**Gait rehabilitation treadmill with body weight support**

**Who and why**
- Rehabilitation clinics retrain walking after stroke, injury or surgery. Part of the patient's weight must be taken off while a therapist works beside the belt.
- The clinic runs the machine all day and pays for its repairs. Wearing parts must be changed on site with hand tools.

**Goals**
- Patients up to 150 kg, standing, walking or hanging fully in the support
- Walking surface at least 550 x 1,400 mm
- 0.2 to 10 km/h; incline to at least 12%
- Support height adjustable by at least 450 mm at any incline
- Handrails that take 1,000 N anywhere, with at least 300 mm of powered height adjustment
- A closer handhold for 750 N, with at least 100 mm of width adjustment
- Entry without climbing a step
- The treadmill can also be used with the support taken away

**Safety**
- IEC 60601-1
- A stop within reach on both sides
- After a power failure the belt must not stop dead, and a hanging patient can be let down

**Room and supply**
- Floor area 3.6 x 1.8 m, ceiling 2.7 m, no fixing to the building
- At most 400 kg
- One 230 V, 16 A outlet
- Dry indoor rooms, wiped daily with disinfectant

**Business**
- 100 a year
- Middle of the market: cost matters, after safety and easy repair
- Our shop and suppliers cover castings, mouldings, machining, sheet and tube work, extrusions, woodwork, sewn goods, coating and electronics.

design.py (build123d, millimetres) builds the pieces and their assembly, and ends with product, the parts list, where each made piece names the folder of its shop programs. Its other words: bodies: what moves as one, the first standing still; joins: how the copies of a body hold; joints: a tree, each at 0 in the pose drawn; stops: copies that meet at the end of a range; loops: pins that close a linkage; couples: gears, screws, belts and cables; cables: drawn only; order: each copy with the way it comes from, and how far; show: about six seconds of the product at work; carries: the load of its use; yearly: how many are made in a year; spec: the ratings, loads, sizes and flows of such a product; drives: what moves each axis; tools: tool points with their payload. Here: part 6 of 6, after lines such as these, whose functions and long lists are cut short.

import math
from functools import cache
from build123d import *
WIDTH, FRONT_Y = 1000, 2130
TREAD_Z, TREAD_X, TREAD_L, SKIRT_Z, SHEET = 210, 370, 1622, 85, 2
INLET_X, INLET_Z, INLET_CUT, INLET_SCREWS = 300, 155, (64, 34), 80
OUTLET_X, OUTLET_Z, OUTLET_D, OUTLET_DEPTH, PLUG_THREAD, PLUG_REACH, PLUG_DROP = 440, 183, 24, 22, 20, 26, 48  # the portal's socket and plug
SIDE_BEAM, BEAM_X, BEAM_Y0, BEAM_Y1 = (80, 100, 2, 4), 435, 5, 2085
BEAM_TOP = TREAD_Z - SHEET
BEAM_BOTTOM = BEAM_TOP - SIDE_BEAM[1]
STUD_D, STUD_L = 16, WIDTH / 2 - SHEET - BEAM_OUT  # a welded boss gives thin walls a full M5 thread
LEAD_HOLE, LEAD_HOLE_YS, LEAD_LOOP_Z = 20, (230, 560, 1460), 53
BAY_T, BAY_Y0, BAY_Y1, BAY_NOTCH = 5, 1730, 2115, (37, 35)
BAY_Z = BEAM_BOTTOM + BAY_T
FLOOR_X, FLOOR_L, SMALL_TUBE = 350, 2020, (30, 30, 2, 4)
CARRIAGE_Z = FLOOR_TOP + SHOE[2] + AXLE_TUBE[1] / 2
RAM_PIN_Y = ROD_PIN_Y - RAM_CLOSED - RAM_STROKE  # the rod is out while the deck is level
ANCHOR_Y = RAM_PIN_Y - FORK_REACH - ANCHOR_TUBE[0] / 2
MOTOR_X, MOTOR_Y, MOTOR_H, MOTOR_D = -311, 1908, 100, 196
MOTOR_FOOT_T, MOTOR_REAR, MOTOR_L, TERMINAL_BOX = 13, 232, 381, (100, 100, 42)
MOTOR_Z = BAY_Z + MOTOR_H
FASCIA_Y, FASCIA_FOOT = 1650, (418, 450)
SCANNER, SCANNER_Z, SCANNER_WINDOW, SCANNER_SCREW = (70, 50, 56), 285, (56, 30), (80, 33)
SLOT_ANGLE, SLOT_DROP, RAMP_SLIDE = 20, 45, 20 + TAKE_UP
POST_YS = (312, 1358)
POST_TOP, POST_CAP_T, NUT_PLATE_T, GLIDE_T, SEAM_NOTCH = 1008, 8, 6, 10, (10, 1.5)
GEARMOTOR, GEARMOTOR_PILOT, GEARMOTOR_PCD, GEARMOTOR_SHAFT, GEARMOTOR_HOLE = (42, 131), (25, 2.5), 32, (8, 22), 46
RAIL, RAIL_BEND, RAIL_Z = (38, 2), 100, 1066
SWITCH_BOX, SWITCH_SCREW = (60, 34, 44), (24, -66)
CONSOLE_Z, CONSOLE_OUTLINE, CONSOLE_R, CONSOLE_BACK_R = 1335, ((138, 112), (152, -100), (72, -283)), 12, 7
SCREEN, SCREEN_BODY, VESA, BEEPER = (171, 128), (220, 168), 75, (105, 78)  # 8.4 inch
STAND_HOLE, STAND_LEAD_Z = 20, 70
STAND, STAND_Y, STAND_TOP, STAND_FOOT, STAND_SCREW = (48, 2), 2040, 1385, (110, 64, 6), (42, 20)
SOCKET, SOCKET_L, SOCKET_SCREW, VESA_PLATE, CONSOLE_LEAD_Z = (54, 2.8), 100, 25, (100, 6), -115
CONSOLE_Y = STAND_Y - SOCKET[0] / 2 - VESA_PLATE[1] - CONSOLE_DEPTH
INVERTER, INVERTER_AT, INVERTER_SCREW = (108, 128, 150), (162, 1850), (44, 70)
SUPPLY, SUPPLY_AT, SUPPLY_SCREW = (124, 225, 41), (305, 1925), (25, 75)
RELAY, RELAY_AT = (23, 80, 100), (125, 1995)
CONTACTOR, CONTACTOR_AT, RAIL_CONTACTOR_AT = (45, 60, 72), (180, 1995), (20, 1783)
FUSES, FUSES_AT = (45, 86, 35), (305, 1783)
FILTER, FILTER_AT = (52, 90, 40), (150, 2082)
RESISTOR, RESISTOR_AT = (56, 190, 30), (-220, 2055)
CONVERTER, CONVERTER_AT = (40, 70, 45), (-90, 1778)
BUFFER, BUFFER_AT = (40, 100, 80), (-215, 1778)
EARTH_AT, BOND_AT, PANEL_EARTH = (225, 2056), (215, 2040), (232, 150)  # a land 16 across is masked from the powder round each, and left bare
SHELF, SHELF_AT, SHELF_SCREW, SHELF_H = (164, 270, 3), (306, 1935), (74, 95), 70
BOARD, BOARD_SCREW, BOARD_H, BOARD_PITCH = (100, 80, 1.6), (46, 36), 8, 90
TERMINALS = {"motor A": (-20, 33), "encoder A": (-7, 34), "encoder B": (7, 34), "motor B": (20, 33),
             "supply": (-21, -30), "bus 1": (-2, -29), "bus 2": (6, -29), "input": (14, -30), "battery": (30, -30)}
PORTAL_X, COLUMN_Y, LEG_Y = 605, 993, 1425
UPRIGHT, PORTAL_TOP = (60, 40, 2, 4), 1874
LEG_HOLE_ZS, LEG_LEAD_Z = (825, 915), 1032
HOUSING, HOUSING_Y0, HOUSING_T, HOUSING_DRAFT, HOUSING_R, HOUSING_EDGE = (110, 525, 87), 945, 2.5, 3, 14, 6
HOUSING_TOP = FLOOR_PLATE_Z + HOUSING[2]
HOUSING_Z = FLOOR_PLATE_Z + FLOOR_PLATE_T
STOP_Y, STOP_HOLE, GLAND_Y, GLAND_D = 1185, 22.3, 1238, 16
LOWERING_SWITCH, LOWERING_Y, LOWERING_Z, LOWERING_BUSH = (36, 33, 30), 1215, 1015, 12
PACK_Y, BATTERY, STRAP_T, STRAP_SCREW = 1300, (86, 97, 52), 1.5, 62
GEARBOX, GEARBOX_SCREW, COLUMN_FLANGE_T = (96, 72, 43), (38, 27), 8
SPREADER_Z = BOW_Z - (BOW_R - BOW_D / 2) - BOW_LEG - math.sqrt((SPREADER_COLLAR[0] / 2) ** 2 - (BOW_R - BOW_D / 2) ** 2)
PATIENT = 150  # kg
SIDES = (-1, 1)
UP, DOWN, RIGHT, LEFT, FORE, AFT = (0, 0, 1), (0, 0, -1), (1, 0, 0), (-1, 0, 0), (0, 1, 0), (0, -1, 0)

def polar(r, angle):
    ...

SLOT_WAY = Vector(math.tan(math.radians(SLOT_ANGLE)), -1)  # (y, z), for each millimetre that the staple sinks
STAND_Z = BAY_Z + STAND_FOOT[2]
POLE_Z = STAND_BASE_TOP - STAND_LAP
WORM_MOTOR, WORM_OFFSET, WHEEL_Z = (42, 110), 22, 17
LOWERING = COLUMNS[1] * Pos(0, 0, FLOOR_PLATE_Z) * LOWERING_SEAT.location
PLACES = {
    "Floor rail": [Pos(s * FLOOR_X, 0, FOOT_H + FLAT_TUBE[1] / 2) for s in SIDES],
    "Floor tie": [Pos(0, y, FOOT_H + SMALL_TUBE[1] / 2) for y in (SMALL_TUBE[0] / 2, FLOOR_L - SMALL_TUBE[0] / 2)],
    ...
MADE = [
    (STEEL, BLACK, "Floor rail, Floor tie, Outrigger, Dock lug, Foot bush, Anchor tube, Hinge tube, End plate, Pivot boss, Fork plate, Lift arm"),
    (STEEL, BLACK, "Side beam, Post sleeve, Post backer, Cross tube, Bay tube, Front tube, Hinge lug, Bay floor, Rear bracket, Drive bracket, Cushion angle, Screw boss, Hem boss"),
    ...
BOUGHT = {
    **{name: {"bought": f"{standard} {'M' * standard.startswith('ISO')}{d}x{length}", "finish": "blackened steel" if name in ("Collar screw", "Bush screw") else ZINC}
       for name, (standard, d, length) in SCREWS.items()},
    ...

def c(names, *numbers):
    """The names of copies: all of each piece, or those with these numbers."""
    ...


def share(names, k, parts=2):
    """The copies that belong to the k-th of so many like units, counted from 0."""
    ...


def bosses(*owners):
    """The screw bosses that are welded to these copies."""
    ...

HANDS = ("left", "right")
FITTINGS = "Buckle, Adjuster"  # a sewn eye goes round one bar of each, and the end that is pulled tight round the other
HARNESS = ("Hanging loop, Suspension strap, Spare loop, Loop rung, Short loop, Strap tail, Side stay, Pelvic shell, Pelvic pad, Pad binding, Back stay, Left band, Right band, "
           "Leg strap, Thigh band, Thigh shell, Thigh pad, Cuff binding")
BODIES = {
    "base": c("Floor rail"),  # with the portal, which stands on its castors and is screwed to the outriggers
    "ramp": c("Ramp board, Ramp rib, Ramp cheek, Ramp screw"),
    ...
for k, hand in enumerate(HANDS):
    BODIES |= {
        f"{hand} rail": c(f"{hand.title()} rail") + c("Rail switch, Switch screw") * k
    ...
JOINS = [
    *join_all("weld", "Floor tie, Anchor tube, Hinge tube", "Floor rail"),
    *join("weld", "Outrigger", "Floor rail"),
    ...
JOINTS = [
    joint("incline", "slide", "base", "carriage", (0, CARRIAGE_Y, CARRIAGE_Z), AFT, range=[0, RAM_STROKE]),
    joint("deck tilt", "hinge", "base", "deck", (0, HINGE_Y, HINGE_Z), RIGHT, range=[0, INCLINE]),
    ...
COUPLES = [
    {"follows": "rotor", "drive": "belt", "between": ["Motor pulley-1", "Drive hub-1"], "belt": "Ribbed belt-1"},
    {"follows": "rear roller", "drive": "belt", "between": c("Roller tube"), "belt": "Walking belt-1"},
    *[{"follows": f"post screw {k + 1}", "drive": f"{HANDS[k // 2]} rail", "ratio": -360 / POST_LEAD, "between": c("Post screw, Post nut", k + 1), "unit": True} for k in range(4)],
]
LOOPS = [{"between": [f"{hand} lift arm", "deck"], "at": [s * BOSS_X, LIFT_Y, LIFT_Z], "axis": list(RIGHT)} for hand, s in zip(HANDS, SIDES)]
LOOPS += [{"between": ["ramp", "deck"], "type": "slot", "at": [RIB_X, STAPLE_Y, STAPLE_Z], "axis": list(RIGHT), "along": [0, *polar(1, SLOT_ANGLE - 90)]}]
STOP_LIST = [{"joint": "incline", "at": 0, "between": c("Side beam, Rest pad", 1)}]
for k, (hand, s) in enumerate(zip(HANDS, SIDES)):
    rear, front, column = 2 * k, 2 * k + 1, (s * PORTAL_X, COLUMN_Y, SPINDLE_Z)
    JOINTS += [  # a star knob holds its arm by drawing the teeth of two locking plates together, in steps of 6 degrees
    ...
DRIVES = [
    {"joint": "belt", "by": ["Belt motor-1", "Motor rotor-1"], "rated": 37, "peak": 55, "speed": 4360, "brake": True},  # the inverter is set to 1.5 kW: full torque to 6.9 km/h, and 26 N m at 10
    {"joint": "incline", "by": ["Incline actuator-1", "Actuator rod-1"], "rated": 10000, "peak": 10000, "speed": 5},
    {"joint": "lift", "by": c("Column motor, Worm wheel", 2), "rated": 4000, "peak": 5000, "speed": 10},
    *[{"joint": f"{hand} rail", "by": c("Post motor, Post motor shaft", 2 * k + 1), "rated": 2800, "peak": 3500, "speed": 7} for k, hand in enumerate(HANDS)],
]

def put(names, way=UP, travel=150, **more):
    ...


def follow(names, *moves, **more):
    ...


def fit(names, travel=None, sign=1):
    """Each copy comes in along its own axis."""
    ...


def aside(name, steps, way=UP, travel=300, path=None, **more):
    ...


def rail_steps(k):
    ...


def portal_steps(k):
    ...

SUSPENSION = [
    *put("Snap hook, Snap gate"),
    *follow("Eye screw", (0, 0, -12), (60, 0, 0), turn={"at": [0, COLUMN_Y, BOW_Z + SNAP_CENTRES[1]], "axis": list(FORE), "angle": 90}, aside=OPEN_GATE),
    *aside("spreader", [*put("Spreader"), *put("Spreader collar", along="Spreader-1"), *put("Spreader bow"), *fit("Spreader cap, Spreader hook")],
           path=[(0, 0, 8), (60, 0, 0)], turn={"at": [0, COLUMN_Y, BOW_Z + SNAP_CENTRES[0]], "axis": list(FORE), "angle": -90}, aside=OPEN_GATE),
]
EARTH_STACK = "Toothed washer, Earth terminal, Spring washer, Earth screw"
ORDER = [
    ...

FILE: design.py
    *fit("Shelf standoff"), *put("Board shelf"), *fit("Shelf screw"), *fit(c("Board standoff")[:12]), *put(c("Drive board", 1, 2, 3)), *fit(c("Board screw")[:12]),
    *aside("stand base", [*put("Stand foot"), *put("Stand base"), *fit(c("Stand grommet", 1))]), *fit("Stand screw"),
    *[step for k, hand in enumerate(HANDS) for step in aside(f"{hand} side cover", [*put(f"{hand.title()} side cover"), *fit(share("Clinch nut", k, 4))])],
    *aside("front panel", [*put("Front panel"), *fit(bosses("Front panel-1") + share("Clinch nut", 1) + c("Mains inlet, Inlet screw, Portal socket, Socket nut") + c(EARTH_STACK, 3))], FORE),
    *fit("Panel screw"),
    *aside("fascia", [*put("Fascia"), *fit("Laser scanner, Scanner screw")]), *fit("Cover screw, Hem screw"),
    *[step for hand, s in zip(HANDS, SIDES) for step in follow(f"{hand.title()} tread", (30 * s, 0, 0), (0, 0, 30), (130 * s, 0, 0))], *fit("Skirt screw"),
    *aside("hood", [*put("Hood"), *put("Brow trim", in_place="threaded")], UP, 350), *fit("Hood screw, Hood plug"),
    *aside("console stand", [*put("Console stand"), *fit(bosses("Console stand-1") + c("Stand plug") + c("Stand grommet", 2))], UP, 150),
    *aside("console", [*put("Console plate"), *put("Console socket", FORE), *put("Console shell", AFT), *put("Touch panel", AFT), *put("Console face", AFT), *fit("Console screw")]),
    *fit("Socket screw"),
    *rail_steps(0), *rail_steps(1), *put("Rail switch", DOWN), *fit("Switch screw"),
    *aside("ramp", [*put("Ramp board"), *put("Ramp rib, Ramp cheek", DOWN), *fit("Ramp screw")], path=[[0, *(-v * SLOT_DROP for v in (SLOT_WAY.X, SLOT_WAY.Y))], [0, -200, 0]]),
    *portal_steps(0), *portal_steps(1),
    *aside("top bar", [*put("Top bar"), *put(c("Corner sleeve")[4:])]), *put("Corner bracket", FORE), *fit("Corner screw"),
    *put("Crossbeam"), *fit("Spindle nut, Beam screw, Beam plug", 60), *aside("suspension", SUSPENSION, DOWN, 80), *fit("Eye washer, Eye nut, Portal plug"),
    # The harness is sewn on the bench, and hung on the hooks as one
    *fit(FITTINGS, 30), *[step for copy in c(HARNESS) for step in put([copy], in_place="threaded")],
]


# ---- Cables


def cable(d, *way, radius=None, finish="black rubber"):
    """way: the corners of a route, each run of them after the name of its body; the corners are rounded."""
    marks, body = [], None
    for item in way:
        if isinstance(item, str):
            body = item
        else:
            marks.append((body, Vector(item)))
    runs = [b - a for (_, a), (_, b) in zip(marks, marks[1:])]
    room = [run.length * (0.98 if k in (0, len(runs) - 1) else 0.49) for k, run in enumerate(runs)]
    through = [(*marks[0], runs[0])]
    for k, (body, corner) in enumerate(marks[1:-1]):
        before, after = runs[k].normalized(), runs[k + 1].normalized()
        lead = min((radius or 4 * d) * math.tan(math.radians(before.get_angle(after) / 2)), room[k], room[k + 1])
        through += [(body, corner - before * lead, before), (body, corner + after * lead, after)]
    through.append((*marks[-1], runs[-1]))
    return {"d": d, "finish": finish, "through": [[body, [round(v, 2) for v in p], [round(v, 3) for v in heading.normalized()]] for body, p, heading in through]}


def terminal(board, name):
    return tuple((PLACES["Drive board"][board - 1] * Pos(*TERMINALS[name], BOARD[2])).position)


def over(point, z):
    return (*point[:2], z)


def arch(d, start, end, z, *via, body="deck"):
    return cable(d, body, start, *[over(p, z) for p in (start, *via, end)], end)


def ledge(size, place, end, across=0, turned=False):
    """A terminal on the rear or the front step of a lugged unit; on one that is turned, the left or the right."""
    x, y = (across, end * (size[1] / 2 - 6))[::-1 if turned else 1]
    return place[0] + x, place[1] + y, BAY_Z + size[2] - 10


def fuse(way):
    return ledge(FUSES, FUSES_AT, 1, 7 * way - 21, True)


LANE_X = 34.5  # between the posts' sleeves and the beam's walls


def beam_way(s, hole, lane, end):
    """From under a lead hole, forward inside the side beam, and over the shelf to a board."""
    x, z, y, top = s * (BEAM_X + LANE_X * (1 if lane % 2 else -1)), BEAM_BOTTOM + 28 + 7 * (lane // 2), BEAM_Y1 + 20, 238 + 7 * lane
    entry = (s * BEAM_X + 4.5 * (lane % 2 * 2 - 1) * (hole != LEAD_HOLE_YS[1]), hole)  # the actuator's lead, which moves, has a grip
    across = [(378 - 7 * lane, y, z), (378 - 7 * lane, y - 24, z + 40)] if s > 0 else [(-340, y, z), (-280, y, z + 36), (230 + 7 * lane, y, z + 36), (230 + 7 * lane, y - 40, z + 90)]
    if s > 0:
        across.append((378 - 7 * lane, y - 24, top))
    return [(*entry, LEAD_LOOP_Z), (*entry, z), (x, hole + 35, z), (x, y, z), *across, over(end, top), end]


def portal_way(d, lane, start, end):
    """From the right housing, through the fixed portal, into the left; start and end: its corners inside the housings."""
    x, y = PORTAL_X - 5 * lane, LEG_Y + 12.5
    half = [(x, LEG_Y - 60, LEG_LEAD_Z), (x, y, LEG_LEAD_Z), (x, y, PORTAL_TOP - 30 - 5 * lane)]
    return cable(d, "base", *start, *half, *[(-x, y, z) for x, y, z in reversed(half)], *end)


def lowering(y, z):
    """A terminal on the back of the lowering switch, and the corner behind it."""
    point = (LOWERING * Pos(-y, z, -HOUSING_T - LOWERING_SWITCH[2])).position
    return tuple(point), (point.X + 16, point.Y, point.Z)


def coiled_lead():
    r, pitch, centre, top, turns = 8, 17, (WIDTH / 2 - 12, POST_YS[1] + 50), POST_TOP - 90, 39
    start = (BEAM_X + 15, POST_YS[1] - SWITCH_SCREW[1], POST_TOP - SWITCH_BOX[2])
    coil = [["right rail" if k < 2 * turns else "deck", [round(centre[0] + polar(r, 90 * k)[0], 2), round(centre[1] + polar(r, 90 * k)[1], 2), top - pitch * k / 4],
             [round(v, 3) for v in Vector(*polar(1, 90 * k + 90), -pitch / (2 * math.pi * r)).normalized()]] for k in range(4 * turns + 1)]
    low = top - pitch * turns
    head = cable(2.5, "right rail", start, over(start, top + 22), (centre[0] + r, centre[1] - 35, top + 12), (centre[0] + r, centre[1] - 3, top + 1))
    tail = cable(2.5, "deck", (centre[0] + r, centre[1] + 3, low - 1), (centre[0] + r, centre[1] + 20, low - 7), (WIDTH / 2 + 8, centre[1] + 25, low - 30),
                 (WIDTH / 2 + 12, LEAD_HOLE_YS[2], LEAD_LOOP_Z), *beam_way(1, LEAD_HOLE_YS[2], 4, terminal(1, "input")))
    return {**head, "through": head["through"] + coil + tail["through"]}


PLUG_Z, BOX_X, BOX_Z = BEAM_TOP - GEARMOTOR[1] - 4, MOTOR_X + 100 + TERMINAL_BOX[0] / 2, MOTOR_Z + MOTOR_D / 2 + 25
MOTOR_END_Y, MOTOR_END_Z = COLUMN_Y + GEARBOX[1] / 2 + WORM_MOTOR[1], HOUSING_Z + GEARBOX[2] / 2
INLET_Y, SUPPLY_Y, SUPPLY_Z = FRONT_Y - 36, SUPPLY_AT[1] + SUPPLY[1] / 2 - 8, BAY_Z + SUPPLY[2] - 20
FILTER_IN, FILTER_OUT, FILTER_Z = FILTER_AT[0] + FILTER[1] / 2, FILTER_AT[0] - FILTER[1] / 2 + 6, BAY_Z + FILTER[2] - 10
CONSOLE_LEAD = (0, CONSOLE_Y + 22, CONSOLE_Z - SCREEN_BODY[1] / 2)
PANEL_EARTH_Y = FRONT_Y - SHEET - STUD_L - 2
BRAKE_LEAD = ledge(BUFFER, BUFFER_AT, -1, 0, True)
PASS_X, OUTLET_Y = -PORTAL_X + BATTERY[0] / 2 + 4.5, FRONT_Y - OUTLET_DEPTH + 6


def to_motor(d, start, across):
    return cable(d, "deck", start, over(start, BOX_Z), (20, MOTOR_Y + across, BOX_Z), (BOX_X, MOTOR_Y + across, BOX_Z))


def from_supply(d, x, end, z, *via):
    return cable(d, "deck", (x, SUPPLY_Y, SUPPLY_Z), (x, SUPPLY_Y, 165), (x, SUPPLY_Y + 52, 165), (x, SUPPLY_Y + 52, z), *[over(p, z) for p in (*via, end)], end)


def from_outlet(d, rise, end, z):
    x, level = SHELF_AT[0] + 45 + 2 * rise, OUTLET_Z + rise
    return cable(d, "deck", (OUTLET_X - OUTLET_D / 2, OUTLET_Y, level), (x, OUTLET_Y, level), (x, OUTLET_Y - 32, level + 14), (x, OUTLET_Y - 32, z), over(end, z), end)


# Supply rails
#   230 V 16 A: inlet with its breaker, filter, then contactor 1 (to the inverter, 10 A out) and the power supply. Earth goes to a screw of its own,
#   between a toothed and a spring washer on a bare land, and a strap bonds the front panel in the same way.
#   The inlet is fed only through a medical isolating transformer (230 to 230 V, 3.6 kVA, IEC 60601-1), which keeps the inverter drive's leakage
#   off the earth lead. It is delivered with the treadmill and stands at the wall in a case of its own
#   27.6 V 21 A: the power supply, trimmed up to float the battery, has two feeds to the fuse block.
#     Motor rail, through contactor 2: 7.5 A each to boards 1 and 2, 10 A to board 3, and 20 A to the portal's socket. The portal lead (2 x 2.5 and
#     8 x 0.14 mm2) carries it to board 4. The bridges give their motors 24 V at the most. The rails or the lift run alone; the incline runs with
#     the lift following it at a third of its speed, 15 A in all.
#     Logic rail, always on with the mains: 5 A to the converter (2.4 A drawn); 3 A to the bus (1.3 A drawn), whose units all take 30 V.
#   24 V 4 A: the converter, through the brake buffer, to the safety relay, both coils, and the belt's brake and fan; 2.5 A in all.
#   24 V 1.3 Ah: a fused battery pack in the left housing. Board 4 charges it through a diode; only the lowering switch can draw on it.
#   5 V 0.2 A: each board's regulator, from the bus, for its controller and two encoders.
# Loads and inputs; each bridge of a board bears 12 A, and 30 A for a moment, and trips at a current that is set for its axis
#   Belt motor 8.5 A and its encoder: inverter, by two leads. Braking resistor: the inverter's chopper.
#   Belt motor's brake 1.3 A: the buffer's brake output, which the inverter switches. It only holds a standing belt. If the mains or the 5 A fuse
#   fails, the buffer carries the 24 V rail for 5 s, the inverter ramps the belt down on the flywheel's energy, and the brake falls in 3 s later.
#   Belt motor's fan 0.5 A: from the safety relay's supply terminals.
#   Right post motors 2.8 A each and their encoders: board 1, A and B; left: board 2; one six-core lead each, inside the side beams. After a loss
#   of power each post finds its zero on the lower stop, at a third of its current.
#   Incline actuator 7.5 A and its potentiometer: board 3, channel A, whose first sensor pin is an analogue input; through the left side beam.
#   Its zero is set where the deck lands on the rest pads. As it tilts the deck, the beam is moved by as much as the belt rises under it
#   (131 at the most), so that the support stays as the therapist set it.
#   Column motors 10 A each and their Hall sensors: board 4, A and B, which keeps them level; the trip is set to 2 kN on the beam. Each has its own
#   end switches. The board stores its counts when its supply falls, and zeroes each column on the lower switch.
#   Lowering switch: while it is held, it takes board 4's motor, logic and enable lines off the portal lead, puts them on the battery, and closes
#   the board's "down" input. So a patient can be let down after a stop or without mains, with the columns in step and the trip at work.
#   Both stop buttons, two channels in series: the safety relay's two pulsed outputs, through the portal lead and back; a short or a cut trips it.
#   Its instant contacts open contactor 2 and the enable line of every bridge, and have the inverter ramp the belt down; its delayed contacts then open
#   contactor 1 and the torque-off, with the brake shut. It resets only with both mirror contacts shut, and each board reads enable and its rail.
#   Rail switch: board 1's input, by the coiled lead.
#   Bus (RS-485, enable, logic rail): inverter, safety relay, boards 3, 2 and 1; the portal lead hangs on board 3, the touch panel on board 2,
#   the laser scanner on board 1.
# Each motor lead also has a plug for its encoder, and the portal lead one for the bus, where its stop cores branch off; they are drawn to their
# power plugs. The console's lead has an in-line plug in the stand's base, and the three leads in the fixed portal have one in each end of the
# top bar. The leads to a housing's switches have a plug and 150 of slack, so that it can be lifted. These are drawn as plain lead
CABLES = [
    cable(7, "deck", (INLET_X - 15, INLET_Y, INLET_Z), (INLET_X - 15, INLET_Y - 26, INLET_Z), (FILTER_IN + 30, INLET_Y - 26, FILTER_Z - 10), (FILTER_IN, INLET_Y - 26, FILTER_Z - 10)),
    cable(3, "deck", (INLET_X + 15, INLET_Y, INLET_Z - 8), (INLET_X + 15, EARTH_AT[1], INLET_Z - 8), (EARTH_AT[0] + 30, EARTH_AT[1], BAY_Z + 2), (EARTH_AT[0] + 6, EARTH_AT[1], BAY_Z + 2), finish="green plastic"),
    cable(3, "deck", (BOND_AT[0], BOND_AT[1] + 6, BAY_Z + 2), (BOND_AT[0], PANEL_EARTH_Y - 20, BAY_Z + 2), (PANEL_EARTH[0], PANEL_EARTH_Y, BAY_Z + 8),
          (PANEL_EARTH[0], PANEL_EARTH_Y, PANEL_EARTH[1] - 6), finish="green plastic"),
    arch(7, (FILTER_OUT, FILTER_AT[1], FILTER_Z), ledge(CONTACTOR, CONTACTOR_AT, 1), 250),
    arch(7, ledge(CONTACTOR, CONTACTOR_AT, -1, 8), ledge(INVERTER, INVERTER_AT, 1, 26), 295),
    cable(6, "deck", (FILTER_OUT, FILTER_AT[1] - 16, FILTER_Z), (FILTER_OUT, FILTER_AT[1] - 16, 172), (SUPPLY_AT[0] - 70, SUPPLY_Y + 22, 168), (SUPPLY_AT[0] - 35, SUPPLY_Y - 6, 168), (SUPPLY_AT[0] - 35, SUPPLY_Y - 6, SUPPLY_Z)),
    to_motor(9, ledge(INVERTER, INVERTER_AT, -1, -35), -30),
    to_motor(5, ledge(INVERTER, INVERTER_AT, -1, -10), 0),
    arch(4, ledge(INVERTER, INVERTER_AT, -1, 15), ledge(BUFFER, BUFFER_AT, 1, 12, True), 325),
    cable(5, "deck", BRAKE_LEAD, over(BRAKE_LEAD, BOX_Z), (BRAKE_LEAD[0] + 30, MOTOR_Y - 90, BOX_Z), (BRAKE_LEAD[0] + 30, MOTOR_Y - TERMINAL_BOX[1] / 2, BOX_Z)),
    to_motor(4, ledge(RELAY, RELAY_AT, 1, -7), 42),
    cable(5, "deck", ledge(INVERTER, INVERTER_AT, 1, -40), over(ledge(INVERTER, INVERTER_AT, 1, -40), 300), (80, STAND_Y + 38, 250), (RESISTOR_AT[0] + 89, STAND_Y + 36, 200),
          (RESISTOR_AT[0] + 89, STAND_Y + 36, BAY_Z + RESISTOR[2] - 10)),
    from_supply(7, SUPPLY_AT[0] + 8, ledge(CONTACTOR, RAIL_CONTACTOR_AT, -1, 0, True), 290, (235, 1765)),
    arch(7, ledge(CONTACTOR, RAIL_CONTACTOR_AT, 1, -12, True), ledge(FUSES, FUSES_AT, -1, -12, True), 275, (160, 1764)),
    from_supply(4, SUPPLY_AT[0] - 10, ledge(FUSES, FUSES_AT, -1, 10, True), 268),
    *[arch(5, fuse(6 - board), terminal(board, "supply"), 226 + 8 * board) for board in (1, 2, 3)],
    arch(4, fuse(2), ledge(CONVERTER, CONVERTER_AT, 1, -10, True), 308, (200, 1756), (0, 1756)),
    arch(4, ledge(CONVERTER, CONVERTER_AT, -1, -12, True), ledge(BUFFER, BUFFER_AT, 1, -12, True), 225),
    arch(4, ledge(BUFFER, BUFFER_AT, 1, 0, True), ledge(RELAY, RELAY_AT, 1), 316, (98, BUFFER_AT[1]), (98, RELAY_AT[1])),
    from_outlet(7, -4, fuse(1), 262),
    from_outlet(4, 2, terminal(3, "bus 1"), 236),
    from_outlet(4, 7, ledge(RELAY, RELAY_AT, 1, 7), 296),
    arch(4, ledge(RELAY, RELAY_AT, -1, -9), ledge(CONTACTOR, RAIL_CONTACTOR_AT, 1, 10, True), 240, (90, 1950), (90, 1793)),
    arch(4, ledge(RELAY, RELAY_AT, -1, -6), ledge(CONTACTOR, CONTACTOR_AT, -1, -8), 232),
    arch(4, ledge(RELAY, RELAY_AT, -1, 6), terminal(3, "bus 2"), 275),
    arch(4, ledge(RELAY, RELAY_AT, -1), ledge(INVERTER, INVERTER_AT, 1, -20), 285),
    arch(4, terminal(3, "bus 2"), terminal(2, "bus 2"), 222),
    arch(4, terminal(2, "bus 2"), terminal(1, "bus 2"), 222),
    cable(4, "deck", (0, FASCIA_Y + SHEET + SCANNER[1], SCANNER_Z), (0, BAY_Y0 + 15, SCANNER_Z), (250, BAY_Y0 + 25, 250), over(terminal(1, "bus 1"), 240), terminal(1, "bus 1")),
    cable(6, "deck", CONSOLE_LEAD, over(CONSOLE_LEAD, CONSOLE_Z + CONSOLE_LEAD_Z), (0, STAND_Y - 8, CONSOLE_Z + CONSOLE_LEAD_Z), (0, STAND_Y - 8, POLE_Z - 40),
          (0, STAND_Y, POLE_Z - 120), (0, STAND_Y, STAND_Z + STAND_LEAD_Z), (75, STAND_Y, STAND_Z + STAND_LEAD_Z),
          (75, STAND_Y, 305), over(terminal(2, "bus 1"), 305), terminal(2, "bus 1"), radius=20),
    *[cable(5, "deck", (s * BEAM_X, y, PLUG_Z), (s * BEAM_X, y, LEAD_LOOP_Z), *beam_way(s, hole, lane, terminal(board, channel)))
      for s, board in zip(SIDES, (2, 1)) for lane, (y, hole, channel) in enumerate(zip(POST_YS, LEAD_HOLE_YS[::2], ("motor A", "motor B")))],
    cable(5, "base", (-54, RAM_PIN_Y + 9, CARRIAGE_Z), (-54, RAM_PIN_Y - 12, CARRIAGE_Z), (-FLOOR_X - 55, RAM_PIN_Y - 12, CARRIAGE_Z), (-FLOOR_X - 55, ANCHOR_Y, 4),
          (-FLOOR_X - 55, LEAD_HOLE_YS[1] + 330, 4), "deck", *beam_way(-1, LEAD_HOLE_YS[1], 3, terminal(3, "motor A"))),
    coiled_lead(),
    cable(8, "base", lowering(10, -12)[0], (PORTAL_X, GLAND_Y, LOWERING_Z - 12), (PORTAL_X, GLAND_Y, HOUSING_TOP - 5),
          (PORTAL_X, GLAND_Y, HOUSING_TOP + 48), (678, 1275, HOUSING_TOP + 36), (668, 1320, 900), (662, 1370, 620), (670, 1300, 380), (676, 1310, 120), (682, 1340, 4), (750, 1290, 4), (835, 1290, 4), (812, 1400, 4),
          (740, 1490, 4), (520, 1490, 4), (OUTLET_X, 1600, 4), (OUTLET_X, 1750, 4), "deck", (OUTLET_X, FRONT_Y + PLUG_REACH, 20), (OUTLET_X, FRONT_Y + PLUG_REACH, OUTLET_Z - PLUG_DROP), radius=60),
    cable(5, "base", (PORTAL_X + WORM_OFFSET, MOTOR_END_Y, MOTOR_END_Z), (PORTAL_X + WORM_OFFSET, GLAND_Y + 10, MOTOR_END_Z), over(terminal(4, "motor A"), MOTOR_END_Z + 8), terminal(4, "motor A")),
    *[cable(d, "base", *lowering(y, z), (PORTAL_X + 20, GLAND_Y - 14, LOWERING_Z + z), over(terminal(4, plug), LOWERING_Z + z), terminal(4, plug))
      for d, y, z, plug in ((5, -6, -8, "supply"), (3, -6, -2, "bus 2"), (3, -6, 3, "input"), (4, -6, 8, "battery"))],
    cable(4, "base", terminal(4, "bus 1"), over(terminal(4, "bus 1"), HOUSING_Z + 48), (PORTAL_X + 20, STOP_Y + 40, HOUSING_Z + 48), (PORTAL_X + 5, STOP_Y + 10, HOUSING_Z + 48)),
    portal_way(5, 1, [terminal(4, "motor B"), over(terminal(4, "motor B"), LEG_LEAD_Z)], [(-PORTAL_X + WORM_OFFSET, GLAND_Y, LEG_LEAD_Z), (-PORTAL_X + WORM_OFFSET, STOP_Y - 15, MOTOR_END_Z), (-PORTAL_X + WORM_OFFSET, MOTOR_END_Y, MOTOR_END_Z)]),
    portal_way(4, -1, [(PORTAL_X + 7.8, STOP_Y + 7.8, LEG_LEAD_Z), (PORTAL_X + 20, GLAND_Y, LEG_LEAD_Z)], [(-PORTAL_X, GLAND_Y, LEG_LEAD_Z), (-PORTAL_X, STOP_Y + 11, LEG_LEAD_Z)]),
    portal_way(4, 0, [*lowering(8, 12), (PORTAL_X - 12, GLAND_Y + 15, LEG_LEAD_Z)], [(PASS_X, PACK_Y + 55, LOWERING_Z - 10), (PASS_X, PACK_Y + 30, LOWERING_Z - 15), (PASS_X - 4.5, PACK_Y + 15, LOWERING_Z - 15)]),
]

PIECES = {name: {"folder": name.lower().replace(" ", "_"), "material": material, "finish": finish} for material, finish, names in MADE for name in names.split(", ")}

product = {
    "name": "Gait rehabilitation treadmill with body weight support",
    "yearly": 100,
    "pieces": PIECES | BOUGHT,
    "bodies": BODIES,
    "joins": JOINS,
    "joints": JOINTS,
    "stops": STOP_LIST,
    "loops": LOOPS,
    "couples": COUPLES,
    "drives": DRIVES,
    "tools": [  # one patient: he hangs in the harness, or leans on both rails, which loads the incline as much as standing on the deck does
        {"on": "Spreader-1", "at": [0, COLUMN_Y, SPREADER_Z], "payload_kg": PATIENT},
        *[{"on": f"{hand.title()} rail-1", "at": [s * BEAM_X, COLUMN_Y, RAIL_Z], "payload_kg": PATIENT / 2} for hand, s in zip(HANDS, SIDES)],
    ],
    "cables": CABLES,
    "order": ORDER,
    "show": [
        {"move": {"left rail": 60, "right rail": 60, "left bar width": -45, "right bar width": -45}, "seconds": 1},
        {"move": {"lift": 180}, "seconds": 1},
        {"move": {"belt": 1440, "incline": 180, "lift": 292}, "seconds": 1.7, "steady": True},  # the beam follows the belt under it
        {"move": {"belt": 2880, "incline": 0, "lift": 180}, "seconds": 1.7, "steady": True},
        {"move": {"lift": -40}, "seconds": 1},
    ],
    "carries": [{"on": ["Deck-1"], "newtons": 1500}, {"on": c("Spreader hook"), "newtons": 1500}, {"on": ["Right rail-1"], "newtons": 1000}, {"on": ["Inner bar-2"], "newtons": 750}],
    "spec": {"grams": 300000, "volts": 230, "watts": 2600},
}
